Subject: Guided pneumatic slide, 75 mm stroke

Hello,

We build assembly stations for small appliances. We need a guided pneumatic cylinder slide that pushes parts into a nest, or carries a gripper, between two end positions. We expect to take 1,200 a year.

The stroke is 75 mm, horizontal, at up to 500 mm/s with 5 kg on the tool side. At 0.5 MPa the rated push is 140 N, and we want 110 N left at the tool. With the 5 kg taken at the tool face at full reach, the slide may bend by 0.1 mm at most, guide play apart. Each end must finish on metal without a hard knock, and we must be able to pull each end in by 5 mm on site.

Without air fittings it may be 145 mm wide, 65 mm high and 290 mm long at either end of the stroke. It may weigh 3 kg, because one person fits it overhead.

Our bed takes four M6 screws from above, 116 mm apart across and 69 mm along, and has two 6 mm pins, 95 mm apart across the middle, standing 6 mm high. Our tooling bolts on with M5 screws in two rows 33 mm apart, at 38 and 94 mm across.

Air reaches 0.9 MPa; proof pressure is 1.35 MPa. Both ports are G1/8, face up, and must not move with the tool. Our reed switches must be able to sense both ends. The hall can be anywhere from -5 to 70 °C. Our machine guard covers the moving gaps.

We are aiming at a factory cost of 250 dollars. You are a pneumatics machine shop, so please keep special tooling under 5,000 dollars in all. One fitter should assemble the slide without setting any guide by feel.

Regards,
Station Engineering

The designer's answer:

## What the push and the stop ask for

Two cases size the slide: pushing at 0.5 MPa, and stopping at 0.9 MPa with everything moving at 500 mm/s. I allow 10% for seal friction in the push, and none at the stop.

| Bore | Push at 0.5 MPa | Energy at the stop, 0.9 MPa | Verdict |
|---|---|---|---|
| 16 mm | 201 × 0.5 × 0.9 = 90 N | not needed | too weak |
| 20 mm | 314 × 0.5 × 0.9 = 141 N | 3.6 J | chosen |
| 25 mm | 491 × 0.5 × 0.9 = 221 N | 5.2 J | overloads a 5 J absorber |

The energy at 20 mm is ½ × 6.1 kg × 0.5² = 0.8 J, plus 283 N over a 10 mm damping stroke = 2.8 J. The 6.1 kg is the payload and a moving frame of about 1.1 kg.

## Where the cylinder goes

| Choice | Option | Result |
|---|---|---|
| Layout | cylinder above the guides | 18 mm up to the guides, 30 to the cylinder and 15 to its top make 63 mm, and the thrust acts 30 mm off the guides: 283 × 30 = 8.5 N m of tilt |
| | **cylinder between two guides** | 55 mm high, thrust in the guides' plane |
| Guides | lined plain bushes | 18 mm bore and cheaper, but under the payload they take 29 to 43 N of the push |
| | **sealed ball bushings** | 24 mm bore, dearer and in need of hardened rods, but they take about 11 N |
| Stops | rubber in the cylinder | a millimetre or so of give, so a hard knock |
| | **hydraulic absorbers** | 3.6 J over 10 mm = 360 N on average |
| Housing blank | die casting | the die exceeds the tooling budget |
| | **one extruded section** | serves both hands, turned end for end |

The housings and cylinder stay fixed. Two guide rods, a tool plate in front and a tie plate behind form the moving frame. Both ports are therefore on fixed caps, and the hoses never flex.

The bed's bolts, 116 mm apart, set the width. With 11 mm counterbores they need 127 mm, and the housings span 130 mm. The rods fit inboard of the bolts, 80 mm apart. Retracted length is the housing length plus 160.5 mm, so 290 mm would allow housings of 129 mm. I take 87 mm, which holds the 69 mm bolt pitch.

## Rods that bend less than 0.1 mm

The bush centres are 57 mm apart. At full reach the tool face is 136 mm ahead of the front one. Each rod carries 25 N, so it bends by 25 × 136² × 193 / (3 × 210,000 × I).

- 12 mm rod: 0.14 mm, too much.
- 14 mm rod: 0.08 mm.
- 16 mm rod: 0.04 mm. I take this, because a gripper puts its weight ahead of the face.

The payload puts 50 × 193 / 57 = 169 N on the front pair of bushes and 119 N on the rear pair.

## Stops with a solid end

Each M12 × 1 absorber has a built-in positive stop: its steel disc, pushed through an 8.5 mm steel cap, lands on the body's nose after 10 mm. The piston's rubber bumpers are still 0.4 mm clear of the cylinder's ends then, and touch only if an absorber is backed off or the tie plate slips.

The absorbers sit 27 mm beside and 18 mm below the cylinder's axis, front right and rear left. At a 600 N peak that offset adds about 142 N sideways and 95 N vertically to a bush. With the payload's 85 N the total is about 230 N, so I ask for ball bushings with a static rating of at least 500 N.

A 4 mm key reaches each absorber through the empty thread at the opposite end. Each can be screwed out 10 mm with its seat and nut still fully threaded.

## A cylinder that only pushes and pulls

If the piston rod were rigid in the tool plate, it would fight the guide rods. So the plate's 4 mm web floats between a sleeve nut and a flange nut. The sleeve is 10.5 × 4.1 mm in an 11.2 mm hole, which leaves 0.35 mm of radial and 0.1 mm of axial float. The nuts lock steel on steel.

The front cap's 25 mm flats sit 2 mm deep in a square recess in the head plate. This turns the ports up and takes the nose nut's 30 N m, which could otherwise load the rolled tube joint. The tube is non-magnetic stainless steel, so reed switches can sense a ring magnet on the piston.

## Guides placed by dowels and bores

Two dowels place each housing on the head plate. The tool plate has two 16 H7 seats, 2.5 mm deep, and the tie plate has reamed bores. All are held within 0.02 mm. Each guide bore is a single 24 H7 cut through the housing, with a compact 16 × 24 × 30 mm ball bushing pressed in flush at either end. That leaves 2 mm to the nearest housing screw's thread, which a 28 mm bore would reach. Each housing's underside is finished from its guide bore. The right housing has a round hole for the bed's pin and the left a slot 1 mm longer, so the two pins can't fight.

## Materials and processes at 1,200 a year

| Piece | Material | Process, and what it asks of the shape |
|---|---|---|
| Housings | aluminium 6063-T6 | extruded, sawn, milled; one constant section |
| Head plate | aluminium 6061-T6 | milled; everything that locates is cut from the back |
| Tool plate, tie plate | aluminium 6061-T6 | milled; both rod bores in one set-up |
| Guide rods | hardened steel Cf53 | bought chromed bar; only the ends are worked, and the flats are ground |
| Caps | aluminium 6061-T6 | turned, then flats and port milled |
| Cylinder tube | stainless steel 304 | drawn, ends bored to a 0.6 mm wall, honed, rolled on |
| Piston rod | steel C45 | turned, ground, hard chromed |
| Piston, magnet holder | aluminium 6061-T6 | turned |
| Rod fitting | steel 11SMnPb30 | turned, hexagon milled, nickel plated |
| Wear ring | acetal | turned, slit |
| Bumpers | NBR | die cut |

Steel housings would weigh 2.7 kg against 0.9 kg and break the 3 kg limit. Bushes, seals, O-rings, magnet, absorbers, dowels, screws and standard nuts are bought.

## Assembly and service

1. Build the piston on its rod, pass it through the front cap, add tube and rear cap, and roll both ends.
2. Press the ball bushings, flush, and the dowels into the housings.
3. Fit the cylinder to the head plate, then the housings, and tighten for good.
4. Fit the absorbers and put the flange nut on the piston rod.
5. Slide in the guide rods, screw on the tool plate, lock the coupling, and clamp the tie plate.

The tie plate's 43 mm notch clears the rear cap, its fitting and the hose. It also lets the cylinder come out backwards with the guides in place. The cylinder is replaced whole, since its tube is rolled on.

## Check against the brief

| Target | Verdict |
|---|---|
| 75 mm stroke | met, between the solid stops: 219 mm between the plates less 144 mm over the stops |
| 140 N rated push | 141 N by calculation, with 10% allowed for seal friction; to be tested |
| 110 N at the tool | to be tested. With 5 kg at full reach the ball bushings carry 169 + 119 = 288 N. I allow 1% of that as friction and 2 N for each one's seals, so 141 - 3 - 8 = 130 N is left. The absorber's return spring takes more in the last 10 mm, and must stay under 20 N. Plain bushes on the same centres, with a friction of 0.10 to 0.15, would leave about 112 to 98 N even before that spring |
| 5 kg at 500 mm/s, no hard knock | 3.6 J of 5 J by calculation; to be tested |
| Bend of 0.1 mm | 25 × 136² × 193 / (3 × 210,000 × 3,217) = 0.04 mm of rod bending. The ball bushings' elastic give comes on top and has to be worked out from their stiffness |
| Ends on metal | met: steel lands on steel, and the plate bears on it through a steel cap. An acetal cap would leave plastic in the stop and give about 283 × 8.5 / (104 × 2,800) = 0.01 mm. The knock with the steel cap has to be tested |
| 5 mm trim | met, 10 mm each |
| 145 × 65 × 290 mm | met: 130 × 55 mm; 247.5 mm long retracted, 256 mm extended |
| 3 kg | met: 2.3 kg as first estimated, about 2.5 kg summed by piece |
| Bed, tooling and port interfaces | met: bed screws 116 × 69 mm apart, pin holes 95 mm apart and 8 mm deep, M5 holes at 38 and 94 mm in rows 33 mm apart, G1/8 ports facing up; in both ports the chamber breaks into the last 1.5 mm of the 8 mm of full thread |
| Reed switches | magnet fitted; to be tested |
| 1.35 MPa proof | tube hoop stress 1.35 × 10.4 / 0.6 = 23 MPa; rolled joints to be tested |
| -5 to 70 °C | NBR seals suit it; to be tested |
| 250 dollars, 5,000 dollars of tooling | not costed; a single extrusion die serves both, but the ball bushings and hardened rods add cost. Both totals are needed before release |
| No setting by feel | not shown yet: dowels, bored seats and reamed bores place the guides, but their 0.02 mm tolerances can add up to more than the rods' 0.006 to 0.017 mm undersize. That stack has to be calculated, and tightened if the rods bind; free running to be tested |

Weak spots that stay open:

- The tie plate holds by friction. The rear stop puts 600 × 67 / 80 = 502 N on the left clamp. I estimate its grip at 750 N, still to be tested. If it slips, the stroke grows until a bumper lands, and the plate then needs a washer behind it, screwed to each rod's end, with the rods ending just inside the plate. Neither is in the model yet.
- The guide rods have no wipers but the ball bushings' own seals, so fine dirt can still reach the balls. The buyer has to tell us how dusty the station is.
- There is no brake. Without air the frame moves freely. Whether the machine must hold it is also a question for the buyer.
- At low pressure with the full payload, guide friction still counts: at 0.15 MPa it takes about 11 N of a 42 N push.
- The front gap closes to 22 mm between the plates, and to less at the stop and the piston rod. The rear gap closes to 25 mm, and to less at its stop and round the rear cap. Both need the machine's guard.

design.py (build123d, millimetres) builds the pieces and their assembly, and ends with product, the parts list, where each made piece names the folder of its shop programs. Its other words: bodies: what moves as one, the first standing still; joins: how the copies of a body hold; joints: a tree, each at 0 in the pose drawn; stops: copies that meet at the end of a range; followers: pushed along until they touch; order: each copy with the way it comes from, and how far; show: about six seconds of the product at work; stands: false if it is held, hung or bolted down; mounted: what a wall, door or bench holds; set: formed after fitting; carries: the load of its use; yearly: how many are made in a year; spec: the ratings, loads, sizes and flows of such a product; drives: what moves each axis; tools: tool points with their payload; tolerances: datums, sizes and fits that matter, by piece.

FILE: design.py
"""Guided pneumatic slide, 20 mm bore and 75 mm stroke, with ball bushings and two shock absorbers.

Plates and housings are drawn with X across, Y up from the rods' level and Z toward the tool.
"""
from math import cos, radians, tan

from build123d import *


# Layout
STROKE = 75  # between the two solid stops
OVERTRAVEL = 0.4  # the piston's bumpers stay this clear of the caps at either stop
EXTENDED = 32
AXIS_HEIGHT = 31
ROD_X = 40
SIDES = (-1, 1)

# Threads: major diameter, pitch, tap drill
M5 = (5, 0.8, 4.2)
M6 = (6, 1, 5)
M8 = (8, 1.25, 6.8)
M12_FINE = (12, 1, 11)
M22_FINE = (22, 1.5, 20.5)  # ISO 6432 nose
G_EIGHTH = (9.73, 0.907, 8.8)  # ISO 228 G1/8 port
DRILL_POINT = 140
RUN_OUT = 3  # pitches that a blind hole is drilled past its thread
LEAD_IN, FINE_LEAD_IN = 0.4, 0.3
CORNER = 0.6  # chamfer on the plates' corners

# Socket screws, ISO 4762: thread, length, head, key
M6_SCREW = (6, 16, 10, 5)
M8_SCREW = (8, 16, 13, 6)
SCREW_TIP, SOCKET_DEPTH = 0.6, 0.55  # chamfer; share of the head's height
M6_CLEAR, M6_CBORE, M6_CBORE_DEPTH = 6.6, 11, 6.5
M8_CLEAR, M8_CBORE, M8_CBORE_DEPTH = 9, 14.5, 8.5

# Head plate
HEAD_W, HEAD_T = 123, 10
HEAD_TOP, HEAD_BOTTOM = 23, -30
HEAD_ROD_HOLE = 18
HEAD_NOSE_HOLE = 22.2
KEY_W, KEY_CORNER, KEY_DEPTH = 25.2, 5, 2  # a square recess takes the front cap's flats: it clocks the ports and bears the nose nut's torque
SCREW_INNER_X, SCREW_OUTER_X = 27, 47
UPPER_ROW, LOWER_ROW = 15.5, -18
HOUSING_SCREWS = [(SCREW_INNER_X, UPPER_ROW), (SCREW_OUTER_X, UPPER_ROW), (SCREW_OUTER_X, LOWER_ROW)]
ABSORBER_AT = (SCREW_INNER_X, LOWER_ROW)
DOWEL_X = (SCREW_INNER_X + SCREW_OUTER_X) / 2
DOWELS = [(DOWEL_X, 17), (DOWEL_X, -24)]
DOWEL_D, DOWEL_L, DOWEL_SUNK = 4, 12, 7  # ISO 2338 m6, shut in between two blind holes
HEAD_DOWEL_DEPTH = 6
REAM_STOCK, REAM_RUN_OUT = 0.2, 1  # a reamed hole is drilled this much smaller and deeper

# Housings
HOUSING_L = 87
HOUSING_INNER_X, HOUSING_OUTER_X = 16, 65
HOUSING_TOP = 24
BEVEL, BEVEL_BLEND = 9, 5
FLUTE_W, FLUTE_DEPTH = 16, 1.5
MOUNT_X, MOUNT_PITCH = 58, 69
MOUNT_STATIONS = [(HOUSING_L + s * MOUNT_PITCH) / 2 for s in SIDES]
LOCATOR_X, LOCATOR_D = 47.5, 6
LOCATOR_FLOAT = 1  # the mounting face takes two ISO 2338 pins: an H7 hole under the right housing, a slot this much longer under the left
BRACKET_X, BRACKET_STATIONS = 21, (24, 44)
BRACKET_SPOT_D, BRACKET_SPOT_DEPTH = 6, 8
MOUNT_THREAD, LOCATOR_DEPTH, BRACKET_THREAD, HOUSING_SCREW_THREAD = 14, 8, 8, 15  # depths
ABSORBER_ROOM_D, ABSORBER_THREAD = 13, 14

# Guide rods and their compact ball bushings, pressed in flush with the housings' ends
GUIDE_D, GUIDE_L = 16, 236
GUIDE_PLAY, GUIDE_LIMITS = 0.015, (-0.017, -0.006)  # the bar is sold hardened, ground and hard chromed, ISO 286 g6
GUIDE_CHAMFER, GUIDE_THREAD = 1, 16
GUIDE_FLATS, GUIDE_FLATS_L = 14, 8  # spanner flats just behind the tool plate
BUSH_PRESS = 0.04  # oversize of the bushes as sold
BUSH_OD, BUSH_L = 24, 30

# Tool plate and tie plate
PLATE_T, PLATE_TOP = 14, 20.5
TOOL_W, TOOL_H = 115, 45
TOOL_HOLE_X, TOOL_HOLE_PITCH = (19, 47), 33
TOOL_HOLES = [(s * x, r * TOOL_HOLE_PITCH / 2) for r in SIDES for s in SIDES for x in TOOL_HOLE_X]
POCKET_W, POCKET_DEPTH = 18, 7.5
GUIDE_SEAT_DEPTH = 2.5  # both bored H7 in one set-up
EDGE_THREAD = 7  # depth
TOOL_EDGE_MOUTH = 0.7
TIE_W, TIE_H = 106, 50
NOTCH_W = 43
SLIT_W = 1.5
TIE_BORE_X = ROD_X + GUIDE_PLAY / 2  # a closed clamp holds its rod against the bore's inner side
CLAMP_LEVEL = -20
CLAMP_CBORE_DEPTH, CLAMP_THREAD_END = 7.5, 26  # from the end face
PLATE_SPAN = 219  # between the two plates

# Cylinder
BORE, TUBE_OD, BODY_L = 20, 22, 135  # the length counts from the head plate's back
CAP_D, CAP_FLATS, CAP_L, CAP_CHAMFER = 29.5, 25, 15.5, 1  # each flat holds the 15 mm sealing face of an ISO 16030 port
COLLAR_D, COLLAR_L = 24, 0.5
SOCKET_D, SOCKET_LEAD = 20.8, 1  # the tube's ends are bored to a wall that a roller can form; a cone leads the piston seal on
SPIGOT_D, SPIGOT_L = 20.75, 6.5
ROLL_DEPTH, ROLL_FLAT, ROLL_L = 0.5, 2, 3  # groove that the tube is rolled into
ORING_ID, ORING_CORD = 19, 1
ORING_GROOVE_D, ORING_GROOVE_W, ORING_LAND = 19.2, 1.3, 0.8
CHAMBER_D, CHAMBER_MOUTH, REAR_CHAMBER_DEPTH = 12, 1, 18
PORT_AT = 8  # a fitting 13 across flats turns clear of the head plate
PORT_THREAD, PORT_TAP_LEAD = 8, 2.7  # full thread for an ISO 1179 or ISO 16030 stud; the tap's lead runs on into the chamber
PORT_TAPPED = PORT_THREAD + PORT_TAP_LEAD
PORT_DRILLED = PORT_TAPPED + 2
NOSE_L, NOSE_CHAMFER, NOSE_HOLE = 18, 1.2, 9.5
NOSE_PILOT_L, NOSE_RELIEF_D, NOSE_RELIEF_W = 4, 19.8, 3
ROD_SEAL_D, ROD_SEAL_W, ROD_SEAL_GROOVE_W, NOSE_LIP = 14, 3.6, 4, 1.3
SEAL_FLARE, SEAL_LIP = 0.25, 0.6
WIPER_L, WIPER_LIP, WIPER_GRIP = 1.2, 0.4, 0.15  # the seal's scraper fills the nose's mouth round the rod
ROD_BUSH_D, ROD_BUSH_L, ROD_BUSH_AT = 11, 8, -7  # ISO 2795
ROD_BUSH_LEAD = (CHAMBER_D - ROD_BUSH_D) / 2
NOSE_NUT_FLATS, NOSE_NUT_T = 30, 7
NOSE_END = -KEY_DEPTH - NOSE_L
COLLAR_END = CAP_L + COLLAR_L
SPIGOT_END = COLLAR_END + SPIGOT_L
ORING_AT = SPIGOT_END - ORING_LAND - ORING_GROOVE_W / 2
TUBE_L = BODY_L - 2 * COLLAR_END

# Piston and rod
PISTON_ROD_D = 8
ROD_PLAY = 0.05  # ground off the rod: 0.02 for the chrome, 0.03 for the running fit
ROD_REACH = 41  # shoulder to tip, retracted
ROD_FLATS, ROD_FLATS_AT, ROD_FLATS_L = 6, 17, 5  # their place counts from the tip; they stay outside the scraper
ROD_THREAD_L, ROD_CHAMFER = 18, 0.8  # ISO 6432 rod end
ROD_STUD_L, ROD_PILOT_L = 19, 9  # the piston's seat
ROD_GROOVE_AT, ROD_GROOVE_D, ROD_GROOVE_W = 4, 4.5, 1.6
ROD_ORING_CORD = 1
PISTON_D, PISTON_LAND, PISTON_REAR_LAND = 19.6, 1.6, 1  # the front land backs a bumper
SEAL_GROOVE_D, SEAL_GROOVE_W = 14, 2.65
SEAL_OD, SEAL_ID, SEAL_W = 20.6, 13.6, 2.2  # free size
MAGNET_OD, MAGNET_ID, MAGNET_T, MAGNET_PLAY = 19, 12, 2.5, 0.15
WEAR_OD, WEAR_ID, WEAR_W, WEAR_GAP, WEAR_PLAY = 19.9, 17, 2, 1, 0.1
HUB_D, HUB_L, HUB_FLATS = 10, 4, 8
BUMPER_OD, BUMPER_ID, BUMPER_T = 18, 8.5, 1.5  # free size
VENT_W, VENT_DEPTH = 3, 3
BOSS_D, BOSS_L, BOSS_GROOVE_D, BOSS_GROOVE_W = 11, 2.5, 9, 1.6  # a bumper's seat
PISTON_RIM = PISTON_LAND + SEAL_GROOVE_W + PISTON_REAR_LAND
PISTON_L = PISTON_RIM + MAGNET_T + MAGNET_PLAY
BUMPER_FACE = SPIGOT_END + BUMPER_T
PISTON_STACK = BODY_L - 2 * (BUMPER_FACE + OVERTRAVEL) - STROKE
HOLDER_L = PISTON_STACK - PISTON_L
HOLDER_STEP = WEAR_W + 2 * WEAR_PLAY
ROD_SHANK_L = ROD_REACH + KEY_DEPTH + BUMPER_FACE + OVERTRAVEL + STROKE - BOSS_L

# Floating coupling: the rod nut locks on the fitting's sleeve, and the tool plate's web stays free between the two
FITTING_FLATS, FITTING_HEAD, ROD_TIP_SUNK = 13, 5, 0.5  # a thin-wall socket goes on in the pocket
SLEEVE_D, SLEEVE_HOLE, END_FLOAT = 10.5, 11.2, 0.1
ROD_NUT_FLATS, ROD_NUT_T, ROD_NUT_FLANGE_D, ROD_NUT_RIM, ROD_NUT_CONE = 13, 8, 17.9, 1.2, 2.4  # DIN 6923
NUT_SEAT_D, NUT_SEAT_DEPTH = 19.5, 2.5
SLEEVE_L = PLATE_T - POCKET_DEPTH - NUT_SEAT_DEPTH + END_FLOAT

# Shock absorbers: at the end of its stroke the striker's steel disc lands on the body's nose, which is the slide's solid stop
ABSORBER_L, ABSORBER_STROKE = 50, 10
ABSORBER_NUT_FLATS, ABSORBER_NUT_T = 15, 11
PLUNGER_D = 3.5
PLUNGER_IN, PLUNGER_SPARE = 12, 1  # the damper itself never bottoms
ABSORBER_KEY, ABSORBER_SOCKET_DEPTH = 4, 4  # reached through the empty absorber thread opposite
GLAND_D, GLAND_SUNK, ABSORBER_CHAMFER = 8, 0.6, 0.7
STRIKER_D, STRIKER_DISC_T, STRIKER_L, STRIKER_CHAMFER = 11.5, 1.5, 8.5, 1.5

# Places along the stroke
PISTON_Y = BUMPER_FACE + OVERTRAVEL + STROKE - EXTENDED
ROD_SHOULDER_Y = PISTON_Y - BOSS_L
POCKET_FLOOR_Y = ROD_SHOULDER_Y - ROD_SHANK_L - ROD_TIP_SUNK + FITTING_HEAD
TOOL_FACE_Y = POCKET_FLOOR_Y - POCKET_DEPTH
TOOL_BACK_Y = TOOL_FACE_Y + PLATE_T
TIE_FRONT_Y = TOOL_BACK_Y + PLATE_SPAN
FRONT_STOP_Y = TOOL_BACK_Y + EXTENDED + STRIKER_L + STRIKER_DISC_T
REAR_STOP_Y = TIE_FRONT_Y - (STROKE - EXTENDED) - STRIKER_L - STRIKER_DISC_T

UPWARD = (Align.CENTER, Align.CENTER, Align.MIN)
DOWNWARD = (Align.CENTER, Align.CENTER, Align.MAX)


def both_sides(points):
    return [(s * x, y) for s in SIDES for x, y in points]


def point_length(d):
    return d / 2 / tan(radians(DRILL_POINT / 2))


def drilled_depth(thread, depth):
    return depth + RUN_OUT * thread[1]


def lead_in(d, size=LEAD_IN):
    """Chamfers the mouth of a hole at each current location."""
    Cone(d / 2, d / 2 + size, size, align=DOWNWARD, mode=Mode.SUBTRACT)


def bored(d, depth):
    Cylinder(d / 2, depth, align=DOWNWARD, mode=Mode.SUBTRACT)


def drilled(d, depth):
    bored(d, depth)
    with Locations((0, 0, -depth)):
        Cone(0, d / 2, point_length(d), align=DOWNWARD, mode=Mode.SUBTRACT)


def tapped(thread, depth):
    drilled(thread[2], drilled_depth(thread, depth))
    bored(thread[0], depth)


def reamed(d, depth):
    drilled(d - REAM_STOCK, depth + REAM_RUN_OUT)
    bored(d, depth)
    lead_in(d)


def spanner_flats(across, d, top, length):
    with Locations(*[(s * (across + d) / 2, 0, top) for s in SIDES]):
        Box(d, d, length, align=DOWNWARD, mode=Mode.SUBTRACT)


def half_section(points):
    """The (radius, z) section of a round piece."""
    with BuildSketch(Plane.XZ) as section:
        Polygon(*points, align=None)
    return section.sketch


def plate_outline(width, top, bottom, gap=0):
    """A plate's face, with a round-bottomed gap from the axis up through its top edge."""
    with BuildSketch() as outline:
        with Locations((0, (top + bottom) / 2)):
            Rectangle(width, top - bottom)
        if gap:
            Circle(gap / 2, mode=Mode.SUBTRACT)
            Rectangle(gap, top, align=(Align.CENTER, Align.MIN), mode=Mode.SUBTRACT)
        levels = outline.vertices().group_by(Axis.Y)
        chamfer(levels[0] + levels[-1], CORNER)
    return outline.sketch


def edge_holes(mouth):
    """The two M6 holes in the top edge of the tool plate and of the tie plate."""
    with Locations(*[Location((s * ROD_X, PLATE_TOP, PLATE_T / 2), (-90, 0, 0)) for s in SIDES]):
        tapped(M6, EDGE_THREAD)
        lead_in(M6[0], mouth)


def make_head_plate():
    with BuildPart() as plate:
        extrude(plate_outline(HEAD_W, HEAD_TOP, HEAD_BOTTOM), HEAD_T)
        front, back = Plane.XY.offset(HEAD_T), Plane.XY.rotated((0, 180, 0))
        for d, places in ((HEAD_ROD_HOLE, both_sides([(ROD_X, 0)])), (M12_FINE[0], both_sides([ABSORBER_AT]))):
            with Locations(front, back), Locations(*places):
                bored(d, HEAD_T)
                lead_in(d)
        with Locations(front), Locations(*both_sides(HOUSING_SCREWS)):
            CounterBoreHole(M6_CLEAR / 2, M6_CBORE / 2, M6_CBORE_DEPTH)
            lead_in(M6_CBORE)
        with Locations(back), Locations(*both_sides(DOWELS)):
            reamed(DOWEL_D, HEAD_DOWEL_DEPTH)
        # The cylinder's seat: the recess for its flats, and the hole for its nose
        with BuildSketch():
            RectangleRounded(KEY_W, KEY_W, KEY_CORNER)
        extrude(amount=KEY_DEPTH, mode=Mode.SUBTRACT)
        with BuildSketch():
            RectangleRounded(KEY_W + 2 * LEAD_IN, KEY_W + 2 * LEAD_IN, KEY_CORNER + LEAD_IN)
        extrude(amount=LEAD_IN, taper=45, mode=Mode.SUBTRACT)
        with Locations(front, back.offset(-KEY_DEPTH)):
            bored(HEAD_NOSE_HOLE, HEAD_T)
            lead_in(HEAD_NOSE_HOLE)
    return plate.part


def housing_section(stock=0):
    """The extruded section of the right housing about its guide bore; stock is left on top and underside."""
    inner, outer = HOUSING_INNER_X - ROD_X, HOUSING_OUTER_X - ROD_X
    top, bottom = HOUSING_TOP + stock, -AXIS_HEIGHT - stock
    floor = FLUTE_W / 2 - FLUTE_DEPTH
    with BuildSketch() as section:
        Polygon((inner, bottom), (outer, bottom), (outer, -FLUTE_W / 2), (outer - FLUTE_DEPTH, -floor), (outer - FLUTE_DEPTH, floor),
                (outer, FLUTE_W / 2), (outer, top), (inner + BEVEL + stock, top), (inner, HOUSING_TOP - BEVEL), align=None)
        fillet(section.vertices().group_by(Axis.X)[0].sort_by(Axis.Y)[-1], BEVEL_BLEND)
    return section.sketch


def under_locator(hand):
    """The mouth of the locating hole in the mounting face; hand is 1 for the right housing and -1 for the left."""
    return Plane((hand * (LOCATOR_X - ROD_X), -AXIS_HEIGHT, -HOUSING_L / 2), x_dir=(1, 0, 0), z_dir=(0, -1, 0))


def make_right_housing():
    with BuildPart() as housing:
        extrude(housing_section(), HOUSING_L, dir=(0, 0, -1))
        front = Plane.XY
        back = Plane((0, 0, -HOUSING_L), x_dir=(1, 0, 0), z_dir=(0, 0, -1))
        top = Plane((-ROD_X, HOUSING_TOP, 0), x_dir=(1, 0, 0), z_dir=(0, 1, 0))
        # Guide bore, one cut for both ball bushings
        bored(BUSH_OD, HOUSING_L)
        with Locations(front, back):
            lead_in(BUSH_OD)
        # Joint with the head plate, and room for an absorber from either end
        with Locations((-ROD_X, 0)):
            with Locations(*HOUSING_SCREWS):
                tapped(M6, HOUSING_SCREW_THREAD)
                lead_in(M6[0])
            with Locations(*DOWELS):
                reamed(DOWEL_D, DOWEL_SUNK)
            with Locations(ABSORBER_AT):
                drilled(ABSORBER_ROOM_D, HOUSING_L - ABSORBER_THREAD)
                lead_in(ABSORBER_ROOM_D)
        with Locations(back), Locations((ABSORBER_AT[0] - ROD_X, -ABSORBER_AT[1])):
            bored(M12_FINE[0], ABSORBER_THREAD)
            lead_in(M12_FINE[0])
        # Mounting holes, locating hole, and bracket holes in the bevel
        with Locations(top):
            with Locations(*[(MOUNT_X, y) for y in MOUNT_STATIONS]):
                CounterBoreHole(M8[2] / 2, M6_CBORE / 2, M6_CBORE_DEPTH)
                bored(M8[0], M6_CBORE_DEPTH + MOUNT_THREAD)
                lead_in(M6_CBORE)
            with Locations((LOCATOR_X, HOUSING_L / 2)):
                reamed(LOCATOR_D, LOCATOR_DEPTH)
            with Locations(*[(BRACKET_X, y) for y in BRACKET_STATIONS]):
                bored(BRACKET_SPOT_D, BRACKET_SPOT_DEPTH)
                tapped(M5, BRACKET_SPOT_DEPTH + BRACKET_THREAD)
        with Locations(under_locator(1)):
            reamed(LOCATOR_D, LOCATOR_DEPTH)
    return housing.part


def make_left_housing():
    right = make_right_housing()
    with BuildPart() as housing:
        mirror(right, about=Plane.YZ)
        with BuildSketch(under_locator(-1)):
            SlotCenterToCenter(LOCATOR_FLOAT, LOCATOR_D)
        extrude(amount=-LOCATOR_DEPTH, mode=Mode.SUBTRACT)
        with BuildSketch(under_locator(-1)):
            SlotCenterToCenter(LOCATOR_FLOAT, LOCATOR_D + 2 * LEAD_IN)
        extrude(amount=-LEAD_IN, taper=45, mode=Mode.SUBTRACT)
    return housing.part


def make_tool_plate():
    with BuildPart() as plate:
        # Back layer, then the front layer with the pocket for the rod fitting
        extrude(plate_outline(TOOL_W, PLATE_TOP, PLATE_TOP - TOOL_H), PLATE_T - POCKET_DEPTH)
        extrude(plate_outline(TOOL_W, PLATE_TOP, PLATE_TOP - TOOL_H, POCKET_W), PLATE_T)
        front, back = Plane.XY.offset(PLATE_T), Plane.XY.rotated((0, 180, 0))
        guides = both_sides([(ROD_X, 0)])
        with Locations(front):
            with Locations(*guides):
                CounterBoreHole(M8_CLEAR / 2, M8_CBORE / 2, M8_CBORE_DEPTH)
                lead_in(M8_CBORE)
            with Locations(*TOOL_HOLES):
                Hole(M5[0] / 2)
                lead_in(M5[0], FINE_LEAD_IN)
        with Locations(back):
            CounterBoreHole(SLEEVE_HOLE / 2, NUT_SEAT_D / 2, NUT_SEAT_DEPTH)
            lead_in(NUT_SEAT_D)
            with Locations(*guides):
                bored(GUIDE_D, GUIDE_SEAT_DEPTH)
                lead_in(GUIDE_D, FINE_LEAD_IN)
        edge_holes(TOOL_EDGE_MOUTH)
    return plate.part


def make_tie_plate():
    with BuildPart() as plate:
        extrude(plate_outline(TIE_W, PLATE_TOP, PLATE_TOP - TIE_H, NOTCH_W), PLATE_T)
        with Locations(Plane.XY.offset(PLATE_T), Plane.XY.rotated((0, 180, 0))), Locations(*both_sides([(TIE_BORE_X, 0)])):
            bored(GUIDE_D, PLATE_T)
            lead_in(GUIDE_D)
        edge_holes(FINE_LEAD_IN)
        # A clamp for each rod: a screw from the end face across a slit
        with Locations(*[Location((s * TIE_W / 2, CLAMP_LEVEL, PLATE_T / 2), (0, s * 90, 0)) for s in SIDES]):
            tapped(M6, CLAMP_THREAD_END)
            CounterBoreHole(M6_CLEAR / 2, M6_CBORE / 2, CLAMP_CBORE_DEPTH, TIE_W / 2 - ROD_X)
        with Locations(*both_sides([(ROD_X, 0)])):
            Box(SLIT_W, TIE_H, PLATE_T, align=(Align.CENTER, Align.MAX, Align.MIN), mode=Mode.SUBTRACT)
    return plate.part


def make_guide_rod():
    with BuildPart() as rod:
        Cylinder((GUIDE_D - GUIDE_PLAY) / 2, GUIDE_L, align=DOWNWARD)
        chamfer(rod.edges().sort_by(Axis.Z)[0], GUIDE_CHAMFER)
        chamfer(rod.edges().sort_by(Axis.Z)[-1], LEAD_IN)
        tapped(M8, GUIDE_THREAD)
        lead_in(M8[0])
        spanner_flats(GUIDE_FLATS, GUIDE_D, -GUIDE_SEAT_DEPTH, GUIDE_FLATS_L)
    return rod.part


def cap_blank(sunk=0):
    """What both caps share, from the outer shoulder at z = -sunk to the spigot that carries the tube."""
    r, roll = SPIGOT_D / 2, SOCKET_D / 2 - ROLL_DEPTH
    with BuildPart() as cap:
        with Locations((0, 0, CAP_L)):
            Cylinder(CAP_D / 2, CAP_L + sunk, align=DOWNWARD)
            chamfer(cap.edges().filter_by(GeomType.CIRCLE), CAP_CHAMFER)
            Box(CAP_FLATS, CAP_FLATS, CAP_L + sunk, align=DOWNWARD, mode=Mode.INTERSECT)
        revolve(half_section([(0, CAP_L), (COLLAR_D / 2, CAP_L), (COLLAR_D / 2, COLLAR_END - FINE_LEAD_IN), (COLLAR_D / 2 - FINE_LEAD_IN, COLLAR_END),
                              (roll, COLLAR_END), (roll, COLLAR_END + ROLL_FLAT), (r, COLLAR_END + ROLL_L),
                              (r, SPIGOT_END - FINE_LEAD_IN), (r - FINE_LEAD_IN, SPIGOT_END), (0, SPIGOT_END)]), Axis.Z)
        with BuildSketch(Plane.XY.offset(ORING_AT)):
            Circle(SOCKET_D / 2)
            Circle(ORING_GROOVE_D / 2, mode=Mode.SUBTRACT)
        extrude(amount=ORING_GROOVE_W / 2, both=True, mode=Mode.SUBTRACT)
        with Locations((0, 0, SPIGOT_END)):
            lead_in(CHAMBER_D, CHAMBER_MOUTH)
        with Locations(Location((0, CAP_FLATS / 2, PORT_AT), (-90, 0, 0))):
            drilled(G_EIGHTH[2], PORT_DRILLED)
            bored(G_EIGHTH[0], PORT_TAPPED)
            lead_in(G_EIGHTH[0], FINE_LEAD_IN)
    return cap.part


def make_front_cap():
    """The head plate's back is at z = 0."""
    blank, r, relief = cap_blank(KEY_DEPTH), M22_FINE[0] / 2, NOSE_RELIEF_D / 2
    pilot_end = -KEY_DEPTH - NOSE_PILOT_L
    thread_end = pilot_end - NOSE_RELIEF_W
    with BuildPart() as cap:
        add(blank)
        revolve(half_section([(0, -KEY_DEPTH), (0, NOSE_END), (r - NOSE_CHAMFER, NOSE_END), (r, NOSE_END + NOSE_CHAMFER), (r, thread_end),
                              (relief, thread_end), (relief, pilot_end), (r, pilot_end), (r, -KEY_DEPTH)]), Axis.Z)
        Hole(NOSE_HOLE / 2, 2 * SPIGOT_END)
        with Locations((0, 0, SPIGOT_END)):
            bored(CHAMBER_D, SPIGOT_END - ROD_BUSH_AT - ROD_BUSH_L - ROD_BUSH_LEAD)
            bored(ROD_BUSH_D, SPIGOT_END - ROD_BUSH_AT)
        with Locations((0, 0, ROD_BUSH_AT + ROD_BUSH_L + ROD_BUSH_LEAD)):
            lead_in(ROD_BUSH_D, ROD_BUSH_LEAD)
        with Locations((0, 0, NOSE_END + NOSE_LIP + ROD_SEAL_GROOVE_W)):
            bored(ROD_SEAL_D, ROD_SEAL_GROOVE_W)
        with Locations(Location((0, 0, NOSE_END), (180, 0, 0))):
            lead_in(NOSE_HOLE, FINE_LEAD_IN)
    return cap.part


def make_rear_cap():
    blank = cap_blank()
    with BuildPart() as cap:
        add(blank)
        with Locations((0, 0, SPIGOT_END)):
            drilled(CHAMBER_D, REAR_CHAMBER_DEPTH)
    return cap.part


def tube_section(dent):
    """The tube's wall with its two thinned ends, which are rolled in by dent."""
    outer, socket = TUBE_OD / 2, SOCKET_D / 2
    rolled = lambda r: [(r - dent, ROLL_FLAT), (r, ROLL_L)] if dent else []
    end = [*reversed(rolled(outer)), (outer - dent, 0), (socket - dent + FINE_LEAD_IN, 0), (socket - dent, FINE_LEAD_IN), *rolled(socket),
           (socket, SPIGOT_L), (BORE / 2, SPIGOT_L + SOCKET_LEAD)]
    return half_section(end + [(r, TUBE_L - z) for r, z in reversed(end)])


def make_cylinder_tube():
    """As it is after both ends are rolled into the caps' grooves."""
    with BuildPart() as tube:
        revolve(tube_section(ROLL_DEPTH), Axis.Z)
    return tube.part


def make_piston_rod():
    """The piston's shoulder is at z = 0, the tool end toward +Z."""
    r, stud, pilot, groove = (PISTON_ROD_D - ROD_PLAY) / 2, M6[0] / 2, (M6[0] - ROD_PLAY) / 2, ROD_GROOVE_D / 2
    thread_start, groove_end = ROD_SHANK_L - ROD_THREAD_L, -ROD_GROOVE_AT - ROD_GROOVE_W
    with BuildPart() as rod:
        revolve(half_section([(0, -ROD_STUD_L), (stud, -ROD_STUD_L), (stud, -ROD_PILOT_L), (pilot, -ROD_PILOT_L), (pilot, groove_end),
                              (groove, groove_end), (groove, -ROD_GROOVE_AT), (pilot, -ROD_GROOVE_AT), (pilot, 0), (r, 0),
                              (r, thread_start), (M8[0] / 2, thread_start), (M8[0] / 2, ROD_SHANK_L), (0, ROD_SHANK_L)]), Axis.Z)
        rims = rod.edges().filter_by(GeomType.CIRCLE).sort_by(Axis.Z)
        chamfer([rims[0], rims[-1]], ROD_CHAMFER)
        spanner_flats(ROD_FLATS, PISTON_ROD_D, ROD_SHANK_L - ROD_FLATS_AT, ROD_FLATS_L)
    return rod.part


def bumper_boss():
    """Stands on a face at z = 0; the bumper is stretched over its lip into the groove."""
    groove, lip = BOSS_GROOVE_D / 2, BOSS_D / 2
    return half_section([(0, 0), (groove, 0), (groove, BOSS_GROOVE_W), (lip, BOSS_GROOVE_W), (lip, BOSS_L - FINE_LEAD_IN), (lip - FINE_LEAD_IN, BOSS_L), (0, BOSS_L)])


def make_piston():
    r, groove, seat = PISTON_D / 2, SEAL_GROOVE_D / 2, (MAGNET_ID - MAGNET_PLAY) / 2
    with BuildPart() as piston:
        revolve(half_section([(0, 0), (r - LEAD_IN, 0), (r, LEAD_IN), (r, PISTON_LAND), (groove, PISTON_LAND), (groove, PISTON_LAND + SEAL_GROOVE_W),
                              (r, PISTON_LAND + SEAL_GROOVE_W), (r, PISTON_RIM), (seat, PISTON_RIM), (seat, PISTON_L - LEAD_IN),
                              (seat - LEAD_IN, PISTON_L), (0, PISTON_L)]), Axis.Z)
        revolve(bumper_boss().rotate(Axis.X, 180), Axis.Z)
        Hole(M6[0] / 2)
        with Locations(Plane.XY.offset(PISTON_L), Location((0, 0, -BOSS_L), (180, 0, 0))):
            lead_in(M6[0], FINE_LEAD_IN)
    return piston.part


def make_magnet_holder():
    """It is the piston's nut, and shuts in the magnet and the wear ring."""
    r, seat, hub, end = PISTON_D / 2, WEAR_ID / 2, HUB_D / 2, HOLDER_L + BOSS_L + HUB_L
    with BuildPart() as holder:
        revolve(half_section([(0, 0), (seat - LEAD_IN, 0), (seat, LEAD_IN), (seat, HOLDER_STEP), (r, HOLDER_STEP), (r, HOLDER_L), (0, HOLDER_L)]), Axis.Z)
        revolve(Pos(Z=HOLDER_L) * bumper_boss(), Axis.Z)
        revolve(half_section([(0, end - HUB_L), (hub, end - HUB_L), (hub, end - LEAD_IN), (hub - LEAD_IN, end), (0, end)]), Axis.Z)
        Hole(M6[0] / 2)
        with Locations(Plane.XY.rotated((0, 180, 0))):
            lead_in(M6[0], FINE_LEAD_IN)
        spanner_flats(HUB_FLATS, HUB_D, end, HUB_L)
    return holder.part


def make_wear_ring():
    with BuildPart() as wear:
        Cylinder(WEAR_OD / 2, WEAR_W, align=UPWARD)
        Hole(WEAR_ID / 2)
        Box(WEAR_OD, WEAR_GAP, WEAR_W, align=(Align.MIN, Align.CENTER, Align.MIN), mode=Mode.SUBTRACT)
    return wear.part


def make_bumper():
    """90 Shore A. Two vents let the air past while it lies on a cap, so that the piston starts with most of its area."""
    with BuildPart() as bumper:
        with BuildSketch():
            Circle(BUMPER_OD / 2)
            Circle(BUMPER_ID / 2, mode=Mode.SUBTRACT)
            with PolarLocations(BUMPER_OD / 2, 2):
                SlotOverall(2 * VENT_DEPTH, VENT_W, mode=Mode.SUBTRACT)
        extrude(amount=BUMPER_T)
    return bumper.part


def make_magnet_ring():
    with BuildPart() as magnet:
        Cylinder(MAGNET_OD / 2, MAGNET_T, align=UPWARD)
        Hole(MAGNET_ID / 2)
    return magnet.part


def make_rod_bush():
    with BuildPart() as bush:
        Cylinder((ROD_BUSH_D + BUSH_PRESS) / 2, ROD_BUSH_L, align=UPWARD)
        Hole(PISTON_ROD_D / 2)
        chamfer(bush.edges().filter_by(GeomType.CIRCLE), FINE_LEAD_IN)
    return bush.part


def make_guide_bush():
    """A ball bushing as a plain ring; its balls leave the rod a little play."""
    with BuildPart() as bush:
        Cylinder((BUSH_OD + BUSH_PRESS) / 2, BUSH_L, align=DOWNWARD)
        chamfer(bush.edges().filter_by(GeomType.CIRCLE), LEAD_IN)
        bored(GUIDE_D + GUIDE_PLAY, BUSH_L)
    return bush.part


def make_piston_seal():
    with BuildPart() as seal:
        with BuildSketch(Plane.XZ), Locations(((SEAL_OD + SEAL_ID) / 4, 0)):
            SlotOverall((SEAL_OD - SEAL_ID) / 2, SEAL_W)
        revolve(axis=Axis.Z)
    return seal.part


def make_rod_seal():
    """Seal and scraper in one, at its free size: the cup's lips face the pressure, toward +Z, and the scraper faces out."""
    inner, outer, mouth, flare, lip = PISTON_ROD_D / 2, ROD_SEAL_D / 2, NOSE_HOLE / 2, SEAL_FLARE, SEAL_LIP
    middle, edge = (inner + outer) / 2, inner - WIPER_GRIP
    with BuildPart() as seal:
        revolve(half_section([(inner, 0), (edge, -WIPER_L), (edge + WIPER_LIP, -WIPER_L), (mouth, -WIPER_L / 2), (mouth, 0), (outer, 0),
                              (outer + flare, ROD_SEAL_W), (outer + flare - lip, ROD_SEAL_W), (middle, ROD_SEAL_W / 2),
                              (inner - flare + lip, ROD_SEAL_W), (inner - flare, ROD_SEAL_W), (inner, ROD_SEAL_W / 2)]), Axis.Z)
    return seal.part


def o_ring(bore, cord):
    with BuildPart() as seal:
        Torus((bore + cord) / 2, cord / 2)
    return seal.part


def make_cap_o_ring():
    return o_ring(ORING_ID, ORING_CORD)


def make_rod_o_ring():
    return o_ring(ROD_GROOVE_D, ROD_ORING_CORD)


def make_dowel():
    with BuildPart() as dowel:
        Cylinder(DOWEL_D / 2, DOWEL_L, align=UPWARD)
        chamfer(dowel.edges().filter_by(GeomType.CIRCLE), LEAD_IN)
    return dowel.part


def socket_screw(d, length, head, key):
    with BuildPart() as screw:
        Cylinder(head / 2, d, align=UPWARD)
        chamfer(screw.edges().sort_by(Axis.Z)[-1], head / 20)
        Cylinder(d / 2, length, align=DOWNWARD)
        chamfer(screw.edges().sort_by(Axis.Z)[0], SCREW_TIP)
        with BuildSketch(Plane.XY.offset(d)):
            RegularPolygon(key / 2, 6, major_radius=False)
        extrude(amount=-SOCKET_DEPTH * d, mode=Mode.SUBTRACT)
    return screw.part


def corner_bevel(flats):
    """The bevel that takes off a hexagon's corners: its inner and outer radius, and its depth."""
    corner = flats / 2 / cos(radians(30))
    return flats / 2 - 0.1, corner + 0.1, (corner - flats / 2) * tan(radians(30))


def hex_nut(d, flats, thickness, square_seat=False):
    inner, outer, drop = corner_bevel(flats)
    seat = [(outer, 0)] if square_seat else [(inner, 0), (outer, drop)]
    with BuildPart() as nut:
        with BuildSketch():
            RegularPolygon(flats / 2, 6, major_radius=False)
        extrude(amount=thickness)
        revolve(half_section([(0, 0), *seat, (outer, thickness - drop), (inner, thickness), (0, thickness)]), Axis.Z, mode=Mode.INTERSECT)
        Hole(d / 2)
        with Locations((0, 0, thickness)):
            lead_in(d, FINE_LEAD_IN)
    return nut.part


def make_m6_screw():
    return socket_screw(*M6_SCREW)


def make_m8_screw():
    return socket_screw(*M8_SCREW)


def make_nose_nut():
    return hex_nut(M22_FINE[0], NOSE_NUT_FLATS, NOSE_NUT_T)


def make_rod_fitting():
    """A sleeve nut, held by a socket while the rod nut is locked against its end."""
    head = hex_nut(M8[0], FITTING_FLATS, FITTING_HEAD, square_seat=True)
    with BuildPart() as fitting:
        Cylinder(SLEEVE_D / 2, SLEEVE_L, align=DOWNWARD)
        chamfer(fitting.edges().sort_by(Axis.Z)[0], FINE_LEAD_IN)
        add(head)
        Hole(M8[0] / 2)
        with Locations(Location((0, 0, -SLEEVE_L), (180, 0, 0))):
            lead_in(M8[0], FINE_LEAD_IN)
    return fitting.part


def make_rod_nut():
    hexagon, rim = hex_nut(M8[0], ROD_NUT_FLATS, ROD_NUT_T, square_seat=True), ROD_NUT_FLANGE_D / 2
    with BuildPart() as nut:
        add(hexagon)
        revolve(half_section([(0, 0), (rim, 0), (rim, ROD_NUT_RIM), (ROD_NUT_FLATS / 2 - LEAD_IN, ROD_NUT_CONE), (0, ROD_NUT_CONE)]), Axis.Z)
        Hole(M8[0] / 2)
    return nut.part


def make_absorber_nut():
    return hex_nut(M12_FINE[0], ABSORBER_NUT_FLATS, ABSORBER_NUT_T)


def make_absorber_body():
    with BuildPart() as body:
        Cylinder(M12_FINE[0] / 2, ABSORBER_L, align=DOWNWARD)
        chamfer(body.edges().filter_by(GeomType.CIRCLE), ABSORBER_CHAMFER)
        bored(GLAND_D, GLAND_SUNK)
        bored(PLUNGER_D + ROD_PLAY, PLUNGER_IN + ABSORBER_STROKE + PLUNGER_SPARE)
        with BuildSketch(Plane.XY.offset(-ABSORBER_L)):
            RegularPolygon(ABSORBER_KEY / 2, 6, major_radius=False)
        extrude(amount=ABSORBER_SOCKET_DEPTH, mode=Mode.SUBTRACT)
    return body.part


def make_absorber_plunger():
    with BuildPart() as plunger:
        with Locations((0, 0, ABSORBER_STROKE)):
            Cylinder(PLUNGER_D / 2, ABSORBER_STROKE + PLUNGER_IN, align=DOWNWARD)
            Cylinder(STRIKER_D / 2, STRIKER_DISC_T, align=UPWARD)
    return plunger.part


def make_absorber_cap():
    with BuildPart() as cap:
        Cylinder(STRIKER_D / 2, STRIKER_L, align=UPWARD)
        chamfer(cap.edges().sort_by(Axis.Z)[-1], STRIKER_CHAMFER)
    return cap.part


def forward(y, x=0, level=0, turn=0):
    """A place along the stroke, with the piece's +Z toward the tool."""
    return Location((x, y, AXIS_HEIGHT + level), (90, 0, turn))


def backward(y, x=0, level=0, turn=0):
    """A place along the stroke, with the piece's +Z away from the tool."""
    return Location((x, y, AXIS_HEIGHT + level), (90, 180, turn))

# Where each absorber's nut bears: on the head plate at the right, on the housing's back at the left
ABSORBER_SEATS = [forward(-HEAD_T, *ABSORBER_AT), backward(HOUSING_L, -ABSORBER_AT[0], ABSORBER_AT[1])]
ABSORBER_NOSES = [forward(FRONT_STOP_Y, *ABSORBER_AT), backward(REAR_STOP_Y, -ABSORBER_AT[0], ABSORBER_AT[1])]
CAP_SEATS = [backward(0), forward(BODY_L)]

if __name__ == "__main__":
    m6_screw, m8_screw, dowel = make_m6_screw(), make_m8_screw(), make_dowel()
    guide_rod, guide_bush, bumper, cap_o_ring = make_guide_rod(), make_guide_bush(), make_bumper(), make_cap_o_ring()
    absorber_body, absorber_plunger, absorber_cap, absorber_nut = make_absorber_body(), make_absorber_plunger(), make_absorber_cap(), make_absorber_nut()
    assembly = Compound(children=[
        forward(0) * make_head_plate(),  # Head plate-1
        forward(0, -ROD_X) * make_left_housing(),  # Left housing-1
        forward(0, ROD_X) * make_right_housing(),  # Right housing-1
        *[forward(0, s * ROD_X) * guide_bush for s in SIDES],  # Guide bush
        *[backward(HOUSING_L, s * ROD_X) * guide_bush for s in SIDES],  # Guide bush
        *[forward(DOWEL_SUNK, x, level) * dowel for x, level in both_sides(DOWELS)],  # Dowel
        *[forward(M6_CBORE_DEPTH - HEAD_T, x, level) * m6_screw for x, level in both_sides(HOUSING_SCREWS)],  # Housing screw
        CAP_SEATS[0] * make_front_cap(),  # Front cap-1
        CAP_SEATS[1] * make_rear_cap(),  # Rear cap-1
        backward(COLLAR_END) * make_cylinder_tube(),  # Cylinder tube-1
        *[seat * Pos(Z=ORING_AT) * cap_o_ring for seat in CAP_SEATS],  # Cap O-ring
        backward(ROD_BUSH_AT) * make_rod_bush(),  # Rod bush-1
        backward(NOSE_END + NOSE_LIP) * make_rod_seal(),  # Rod seal-1
        forward(-HEAD_T, turn=30) * make_nose_nut(),  # Nose nut-1
        *[nose * absorber_body for nose in ABSORBER_NOSES],  # Absorber body
        *[nose * absorber_plunger for nose in ABSORBER_NOSES],  # Absorber plunger
        *[nose * Pos(Z=ABSORBER_STROKE + STRIKER_DISC_T) * absorber_cap for nose in ABSORBER_NOSES],  # Absorber cap
        *[seat * absorber_nut for seat in ABSORBER_SEATS],  # Absorber nut
        forward(ROD_SHOULDER_Y) * make_piston_rod(),  # Piston rod-1
        backward(ROD_SHOULDER_Y + ROD_GROOVE_AT + ROD_GROOVE_W / 2) * make_rod_o_ring(),  # Rod O-ring-1
        backward(PISTON_Y) * make_piston(),  # Piston-1
        backward(PISTON_Y + PISTON_LAND + SEAL_GROOVE_W / 2) * make_piston_seal(),  # Piston seal-1
        backward(PISTON_Y + PISTON_RIM) * make_magnet_ring(),  # Magnet ring-1
        backward(PISTON_Y + PISTON_L) * make_magnet_holder(),  # Magnet holder-1
        backward(PISTON_Y + PISTON_L + WEAR_PLAY) * make_wear_ring(),  # Wear ring-1
        forward(PISTON_Y) * bumper,  # Bumper-1
        backward(PISTON_Y + PISTON_STACK) * bumper,  # Bumper-2
        forward(TOOL_BACK_Y) * make_tool_plate(),  # Tool plate-1
        forward(POCKET_FLOOR_Y) * make_rod_fitting(),  # Rod fitting-1
        backward(POCKET_FLOOR_Y + SLEEVE_L) * make_rod_nut(),  # Rod nut-1
        *[forward(TOOL_BACK_Y - GUIDE_SEAT_DEPTH, s * ROD_X) * guide_rod for s in SIDES],  # Guide rod
        *[forward(TOOL_FACE_Y + M8_CBORE_DEPTH, s * ROD_X) * m8_screw for s in SIDES],  # Rod screw
        forward(TIE_FRONT_Y + PLATE_T) * make_tie_plate(),  # Tie plate-1
        *[Location((s * (TIE_W / 2 - CLAMP_CBORE_DEPTH), TIE_FRONT_Y + PLATE_T / 2, AXIS_HEIGHT + CLAMP_LEVEL), (0, s * 90, 0)) * m6_screw for s in SIDES],  # Clamp screw
    ])


def copies(name, *numbers):
    return [f"{name}-{n}" for n in numbers]


def thread_of(thread, male, start, end, at=(0, 0)):
    return {"male": male, "d": thread[0], "pitch": thread[1], "from": [*at, start], "to": [*at, end]}


def absorber_thread(hand):
    return thread_of(M12_FINE, False, -HOUSING_L, ABSORBER_THREAD - HOUSING_L, (hand * (ABSORBER_AT[0] - ROD_X), ABSORBER_AT[1]))


def step(put, way=None, travel=None):
    put = put if isinstance(put, list) else [put]
    return {"put": put, "from": way, "travel": travel} if way else {"put": put}


def close_hole(*at):
    return {"at": list(at), "size": "H7", "position": 0.02}


def housing_tolerances(hand):
    """The mounting face and its locating hole are finished last, from the guide bore."""
    bore, underside = [hand * BUSH_OD / 2, 0, -HOUSING_L / 2], [0, -AXIS_HEIGHT, -HOUSING_L / 4]
    locator = [hand * (LOCATOR_X - ROD_X), LOCATOR_DEPTH / 2 - AXIS_HEIGHT, (LOCATOR_D - HOUSING_L) / 2]
    return {"general": "ISO 2768-mK", "datums": [[hand * (MOUNT_X - ROD_X), 0, 0], bore, underside],
            "features": [{**close_hole(*bore), "ra": 1.6}, {"at": underside, "place": 0.02},
                         {"at": locator, "size": "H7", "position": 0.05} if hand > 0 else {"at": locator, "place": 0.025},
                         *[close_hole(hand * (x - ROD_X), level, -DOWEL_SUNK / 2) for x, level in DOWELS]]}


def cap_tolerances(*more):
    return {"general": "ISO 2768-mK", "features": [{"at": [SPIGOT_D / 2, 0, ORING_AT - ORING_GROOVE_W], "size": "h8"}, {"at": [ORING_GROOVE_D / 2, 0, ORING_AT], "size": "h9"}, *more]}


def across_flats(width, z):
    """Each of a square's four flats is held to its middle."""
    return [{"at": [x * width / 2, y * width / 2, z], "place": 0.04} for s in SIDES for x, y in ((s, 0), (0, s))]


FRONT, REAR = [0, -1, 0], [0, 1, 0]
SILVER_ANODISED, BLACK_ANODISED = "#d9d8cf anodised aluminium", "#26292d anodised"
ABSORBER = "hydraulic shock absorber M12x1, 10 mm stroke, 5 J, spring return, built-in positive stop, steel cap"
ABSORBER_PUSH = 600  # N, at its peak
ABSORBER_Z = AXIS_HEIGHT + ABSORBER_AT[1]
TOOL_POINT = [0, TOOL_FACE_Y, AXIS_HEIGHT - POCKET_W / 2]
PORT_Z = AXIS_HEIGHT + CAP_FLATS / 2 - 1

product = {
    "name": "Guided pneumatic cylinder slide, 20 mm bore, 75 mm stroke",
    "yearly": 1200,
    "pieces": {
        "Head plate": {"folder": "head_plate", "material": "aluminium 6061-T6", "finish": SILVER_ANODISED,
                       "threads": [thread_of(M12_FINE, False, 0, HEAD_T, at) for at in both_sides([ABSORBER_AT])]},
        "Left housing": {"folder": "left_housing", "material": "aluminium 6063-T6", "finish": SILVER_ANODISED, "threads": [absorber_thread(-1)]},
        "Right housing": {"folder": "right_housing", "material": "aluminium 6063-T6", "finish": SILVER_ANODISED, "threads": [absorber_thread(1)]},
        "Tool plate": {"folder": "tool_plate", "material": "aluminium 6061-T6", "finish": BLACK_ANODISED},
        "Tie plate": {"folder": "tie_plate", "material": "aluminium 6061-T6", "finish": BLACK_ANODISED},
        "Guide rod": {"folder": "guide_rod", "material": "hardened steel Cf53", "finish": "chrome"},
        "Front cap": {"folder": "front_cap", "material": "aluminium 6061-T6", "finish": SILVER_ANODISED},
        "Rear cap": {"folder": "rear_cap", "material": "aluminium 6061-T6", "finish": SILVER_ANODISED},
        "Cylinder tube": {"folder": "cylinder_tube", "material": "stainless steel 304", "finish": "stainless steel", "set": True},
        "Piston rod": {"folder": "piston_rod", "material": "steel C45", "finish": "chrome",
                       "threads": [thread_of(M6, True, -ROD_STUD_L, -ROD_PILOT_L), thread_of(M8, True, ROD_SHANK_L, ROD_SHANK_L - ROD_THREAD_L)]},
        "Piston": {"folder": "piston", "material": "aluminium 6061-T6", "finish": "aluminium"},
        "Magnet holder": {"folder": "magnet_holder", "material": "aluminium 6061-T6", "finish": "aluminium", "threads": [thread_of(M6, False, 0, HOLDER_L + BOSS_L + HUB_L)]},
        "Rod fitting": {"folder": "rod_fitting", "material": "free-cutting steel 11SMnPb30", "finish": "nickel", "threads": [thread_of(M8, False, -SLEEVE_L, FITTING_HEAD)]},
        "Wear ring": {"folder": "wear_ring", "material": "acetal (POM)", "finish": "white plastic"},
        "Bumper": {"folder": "bumper", "material": "rubber NBR", "finish": "black rubber"},
        "Guide bush": {"bought": "compact ball bushing 16x24x30, sealed at both ends", "material": "steel", "finish": "nickel", "grams": 28},
        "Rod bush": {"bought": "oil-filled sintered bronze bush 8x11x8, ISO 2795", "material": "sintered bronze", "finish": "bronze", "grams": 2.5},
        "Rod seal": {"bought": "pneumatic rod seal with wiper lip 8x14x4, NBR", "material": "rubber NBR", "finish": "black rubber", "grams": 0.4},
        "Piston seal": {"bought": "two-way pneumatic piston seal 20x14x2.2, NBR", "material": "rubber NBR", "finish": "black rubber", "grams": 0.4},
        "Cap O-ring": {"bought": "ORING 19x1", "material": "rubber NBR"},
        "Rod O-ring": {"bought": "ORING 4.5x1", "material": "rubber NBR"},
        "Magnet ring": {"bought": "bonded ferrite ring magnet 19x12x2.5", "material": "ferrite", "finish": "dark brown plastic", "grams": 1.6},
        "Nose nut": {"bought": "cylinder mounting nut M22x1.5", "material": "steel", "finish": "nickel", "grams": 21,
                     "threads": [thread_of(M22_FINE, False, 0, NOSE_NUT_T)]},
        "Rod nut": {"bought": "plain flange nut M8, DIN 6923, with thread lock", "material": "steel", "finish": "nickel", "grams": 7,
                    "threads": [thread_of(M8, False, 0, ROD_NUT_T)]},
        "Absorber body": {"bought": ABSORBER, "material": "steel", "finish": "blackened steel", "grams": 28,
                          "threads": [thread_of(M12_FINE, True, 0, -ABSORBER_L)]},
        "Absorber plunger": {"bought": ABSORBER, "material": "steel", "finish": "chrome", "grams": 3},
        "Absorber cap": {"bought": ABSORBER, "material": "steel", "finish": "chrome", "grams": 7},
        "Absorber nut": {"bought": "long lock nut M12x1 for shock absorbers", "material": "steel", "finish": "blackened steel", "grams": 7,
                         "threads": [thread_of(M12_FINE, False, 0, ABSORBER_NUT_T)]},
        "Dowel": {"bought": "ISO2338 4x12"},
        "Housing screw": {"bought": "ISO4762 M6x16 with thread lock", "finish": "nickel"},
        "Clamp screw": {"bought": "ISO4762 M6x16 with thread lock", "finish": "nickel"},
        "Rod screw": {"bought": "ISO4762 M8x16 with thread lock", "finish": "nickel"},
    },
    "bodies": {
        "base": ["Head plate-1"],
        "carriage": ["Tool plate-1", "Tie plate-1", "Piston rod-1", "Rod O-ring-1", "Piston-1", "Piston seal-1", "Magnet ring-1", "Magnet holder-1", "Wear ring-1",
                     *copies("Guide rod", 1, 2), *copies("Rod screw", 1, 2), *copies("Clamp screw", 1, 2), *copies("Bumper", 1, 2), "Rod fitting-1", "Rod nut-1"],
        "front plunger": ["Absorber plunger-1", "Absorber cap-1"],
        "rear plunger": ["Absorber plunger-2", "Absorber cap-2"],
    },
    # Torques in N m: housing screws 6, rod screws 12, clamp screws 3, rod nut 5, nose nut 30, absorber nuts 8, magnet holder 1.5
    "joins": [
        *[[bush, "Left housing-1", "press"] for bush in copies("Guide bush", 1, 3)],
        *[[bush, "Right housing-1", "press"] for bush in copies("Guide bush", 2, 4)],
        ["Rod bush-1", "Front cap-1", "press"],
        ["Cylinder tube-1", "Front cap-1", "crimp"],
        ["Cylinder tube-1", "Rear cap-1", "crimp"],
        *[["Tie plate-1", rod, "clamp"] for rod in copies("Guide rod", 1, 2)],
    ],
    "joints": [
        {"name": "stroke", "type": "slide", "on": "base", "moves": "carriage", "at": [0, 0, AXIS_HEIGHT], "axis": FRONT, "range": [-EXTENDED, STROKE - EXTENDED]},
        {"name": "front absorber", "type": "slide", "on": "base", "moves": "front plunger", "at": [ABSORBER_AT[0], -HEAD_T, ABSORBER_Z], "axis": REAR, "range": [0, ABSORBER_STROKE]},
        {"name": "rear absorber", "type": "slide", "on": "base", "moves": "rear plunger", "at": [-ABSORBER_AT[0], HOUSING_L, ABSORBER_Z], "axis": FRONT, "range": [0, ABSORBER_STROKE]},
    ],
    # Each plate drives its striker home on the absorber's body. Screwed out, an absorber shortens the stroke and keeps its damping and its stop;
    # the piston's bumpers touch only with the absorbers backed off
    "stops": [
        {"joint": "stroke", "at": -EXTENDED, "between": ["Tool plate-1", "Absorber cap-1"]},
        {"joint": "stroke", "at": STROKE - EXTENDED, "between": ["Tie plate-1", "Absorber cap-2"]},
        {"joint": "front absorber", "at": ABSORBER_STROKE, "between": ["Absorber plunger-1", "Absorber body-1"]},
        {"joint": "rear absorber", "at": ABSORBER_STROKE, "between": ["Absorber plunger-2", "Absorber body-2"]},
    ],
    "followers": [
        {"joint": "front absorber", "between": ["Absorber cap-1", "Tool plate-1"], "toward": -1},
        {"joint": "rear absorber", "between": ["Absorber cap-2", "Tie plate-1"], "toward": -1},
    ],
    # Supply: air at 0.15 to 0.9 MPa from the host machine's 5/2 valve; the rear port extends, the front port retracts. There are no electrics.
    "drives": [{"joint": "stroke", "by": ["Cylinder tube-1", "Piston-1"], "rated": 140, "peak": 252, "speed": 500, "brake": False}],
    "tools": [{"on": "Tool plate-1", "at": TOOL_POINT, "payload_kg": 5}],
    "order": [
        {"group": "left guide", "steps": [step("Left housing-1"), step("Guide bush-1", FRONT, 33), step("Guide bush-3", REAR, 33), step(copies("Dowel", 1, 2), FRONT, 10)]},
        {"group": "right guide", "steps": [step("Right housing-1"), step("Guide bush-2", FRONT, 33), step("Guide bush-4", REAR, 33), step(copies("Dowel", 3, 4), FRONT, 10)]},
        {"group": "holder", "steps": [step("Magnet holder-1"), step("Wear ring-1", FRONT, 6), step("Bumper-2", REAR, 9)]},
        {"group": "piston", "steps": [step("Piston-1"), step("Piston seal-1", FRONT, 9), step("Bumper-1", FRONT, 5), step("Magnet ring-1", REAR, 5)]},
        {"group": "ram", "steps": [step("Piston rod-1"), step("Rod O-ring-1", REAR, 18), step("@piston", REAR, 22), step("@holder", REAR, 12)]},
        {"group": "rear end", "steps": [step("Rear cap-1"), step("Cap O-ring-2", FRONT, 6)]},
        # A sleeve over the rod's thread guards the rod seal. The tube goes on straight, and both ends are rolled once the rear cap is in
        {"group": "cylinder", "steps": [
            step("Front cap-1"), step("Rod bush-1", REAR, 32), step("Rod seal-1", FRONT, 6), step("Cap O-ring-1", REAR, 6),
            step("@ram", REAR, 102), step("Cylinder tube-1", REAR, 70), step("@rear end", REAR, 10)]},
        {"group": "front stop", "steps": [step(["Absorber body-1", "Absorber plunger-1", "Absorber cap-1"]), step("Absorber nut-1", REAR, 55)]},
        {"group": "rear stop", "steps": [step(["Absorber body-2", "Absorber plunger-2", "Absorber cap-2"]), step("Absorber nut-2", FRONT, 55)]},
        step("Head plate-1"),
        step("@cylinder", REAR, 80),
        step("Nose nut-1", FRONT, 70),
        # The dowels set both housings, so their screws are tightened here for good
        step("@left guide", REAR, 10),
        step("@right guide", REAR, 10),
        step(copies("Housing screw", 1, 2, 3, 4, 5, 6), FRONT, 26),
        step("@front stop", FRONT, 45),
        step("@rear stop", REAR, 45),
        step("Rod nut-1", FRONT, 22),
        # The rods stand in their bushes, retracted and held by their flats, while their screws are tightened
        step(copies("Guide rod", 1, 2), FRONT, 240),
        step("Tool plate-1", FRONT, 16),
        step(copies("Rod screw", 1, 2), FRONT, 28),
        step("Rod fitting-1", FRONT, 16),  # a socket holds it while the rod nut is locked against its sleeve
        step("Tie plate-1", REAR, 20),
        step("Clamp screw-1", [-1, 0, 0], 26),
        step("Clamp screw-2", [1, 0, 0], 26),
    ],
    "show": [
        {"move": {"stroke": STROKE - EXTENDED}, "seconds": 0.9},
        {"move": {"stroke": -EXTENDED}, "seconds": 1.4},
        {"move": {"stroke": STROKE - EXTENDED}, "seconds": 1.4},
        {"move": {"stroke": -EXTENDED}, "seconds": 1.4},
        {"move": {"stroke": 0}, "seconds": 0.9},
    ],
    # Bolted to a machine, whose guard covers the gaps that the two moving plates close
    "stands": False,
    "mounted": ["Left housing-1", "Right housing-1"],
    "carries": [{"on": ["Tool plate-1"], "newtons": 50}],
    "spec": {
        "grams": 2300,
        "size": [GUIDE_L + PLATE_T - GUIDE_SEAT_DEPTH, 2 * HOUSING_OUTER_X, AXIS_HEIGHT + HOUSING_TOP],
        "celsius": [-5, 70],
        "mates": [["Front cap-1", "G1/8"], ["Rear cap-1", "G1/8"]],
        "work": [{"drive": "stroke", "by": "fluid", "out": "stroke", "travel": STROKE, "newtons": 110, "rated": 140}],
        # Proof pressure, the piston's thrust at 0.9 MPa, and each absorber stopping 6 kg from 0.5 m/s against that thrust
        "loads": [{"in": "Cylinder tube-1", "bar": 13.5}, {"joint": "stroke", "newtons": 283},
                  {"on": "Tool plate-1", "newtons": ABSORBER_PUSH, "way": FRONT, "at": [ABSORBER_AT[0], TOOL_BACK_Y, ABSORBER_Z]},
                  {"on": "Tie plate-1", "newtons": ABSORBER_PUSH, "way": REAR, "at": [-ABSORBER_AT[0], TIE_FRONT_Y, ABSORBER_Z]}],
        "flows": [
            {"of": "air", "bar": 9, "in": [0, BODY_L - PORT_AT, PORT_Z], "out": [0, BODY_L - BUMPER_FACE - 5, AXIS_HEIGHT], "bore": 4},
            {"of": "air", "bar": 9, "in": [0, PORT_AT, PORT_Z], "out": [0, BUMPER_FACE + 5, AXIS_HEIGHT + (BORE + PISTON_ROD_D) / 4], "bore": 1.5},
        ],
    },
    "tolerances": {
        "Head plate": {"general": "ISO 2768-mK", "datums": [[0, HEAD_TOP - 3, 0], [HEAD_NOSE_HOLE / 2, 0, HEAD_T / 2], [0, HEAD_BOTTOM, HEAD_T / 2]],
                       "features": [*[close_hole(x, level, HEAD_DOWEL_DEPTH / 2) for x, level in both_sides(DOWELS)], *across_flats(KEY_W, KEY_DEPTH / 2)]},
        "Left housing": housing_tolerances(-1),
        "Right housing": housing_tolerances(1),
        "Front cap": cap_tolerances({"at": [ROD_BUSH_D / 2, 0, ROD_BUSH_AT + ROD_BUSH_L / 2], "size": "H7"}, *across_flats(CAP_FLATS, 0)),
        "Rear cap": cap_tolerances(),
        "Cylinder tube": {"general": "ISO 2768-mK", "features": [
            {"at": [BORE / 2, 0, TUBE_L / 2], "size": "H9", "ra": 0.4},
            *[{"at": [SOCKET_D / 2, 0, z], "size": "H8", "ra": 1.6} for z in (ORING_AT - COLLAR_END, TUBE_L + COLLAR_END - ORING_AT)]]},
        "Tool plate": {"general": "ISO 2768-mK", "features": [
            *[close_hole(s * ROD_X, 0, GUIDE_SEAT_DEPTH / 2) for s in SIDES],
            *[{"at": [0, (SLEEVE_HOLE + POCKET_W) / 4, z], "place": 0.025} for z in (NUT_SEAT_DEPTH, PLATE_T - POCKET_DEPTH)]]},
        "Rod fitting": {"general": "ISO 2768-mK", "datums": [[(SLEEVE_D + FITTING_FLATS) / 4, 0, 0]],
                        "features": [{"at": [(SLEEVE_D + M8[0]) / 4, 0, -SLEEVE_L], "place": 0.025}]},
        "Guide rod": {"general": "ISO 2768-mK", "features": [{"at": [(GUIDE_D - GUIDE_PLAY) / 2, 0, -GUIDE_L / 2], "size": [GUIDE_PLAY + limit for limit in GUIDE_LIMITS], "ra": 0.4}]},
        "Tie plate": {"general": "ISO 2768-mK", "features": [close_hole(s * TIE_BORE_X, 0, PLATE_T / 2) for s in SIDES]},
    },
}
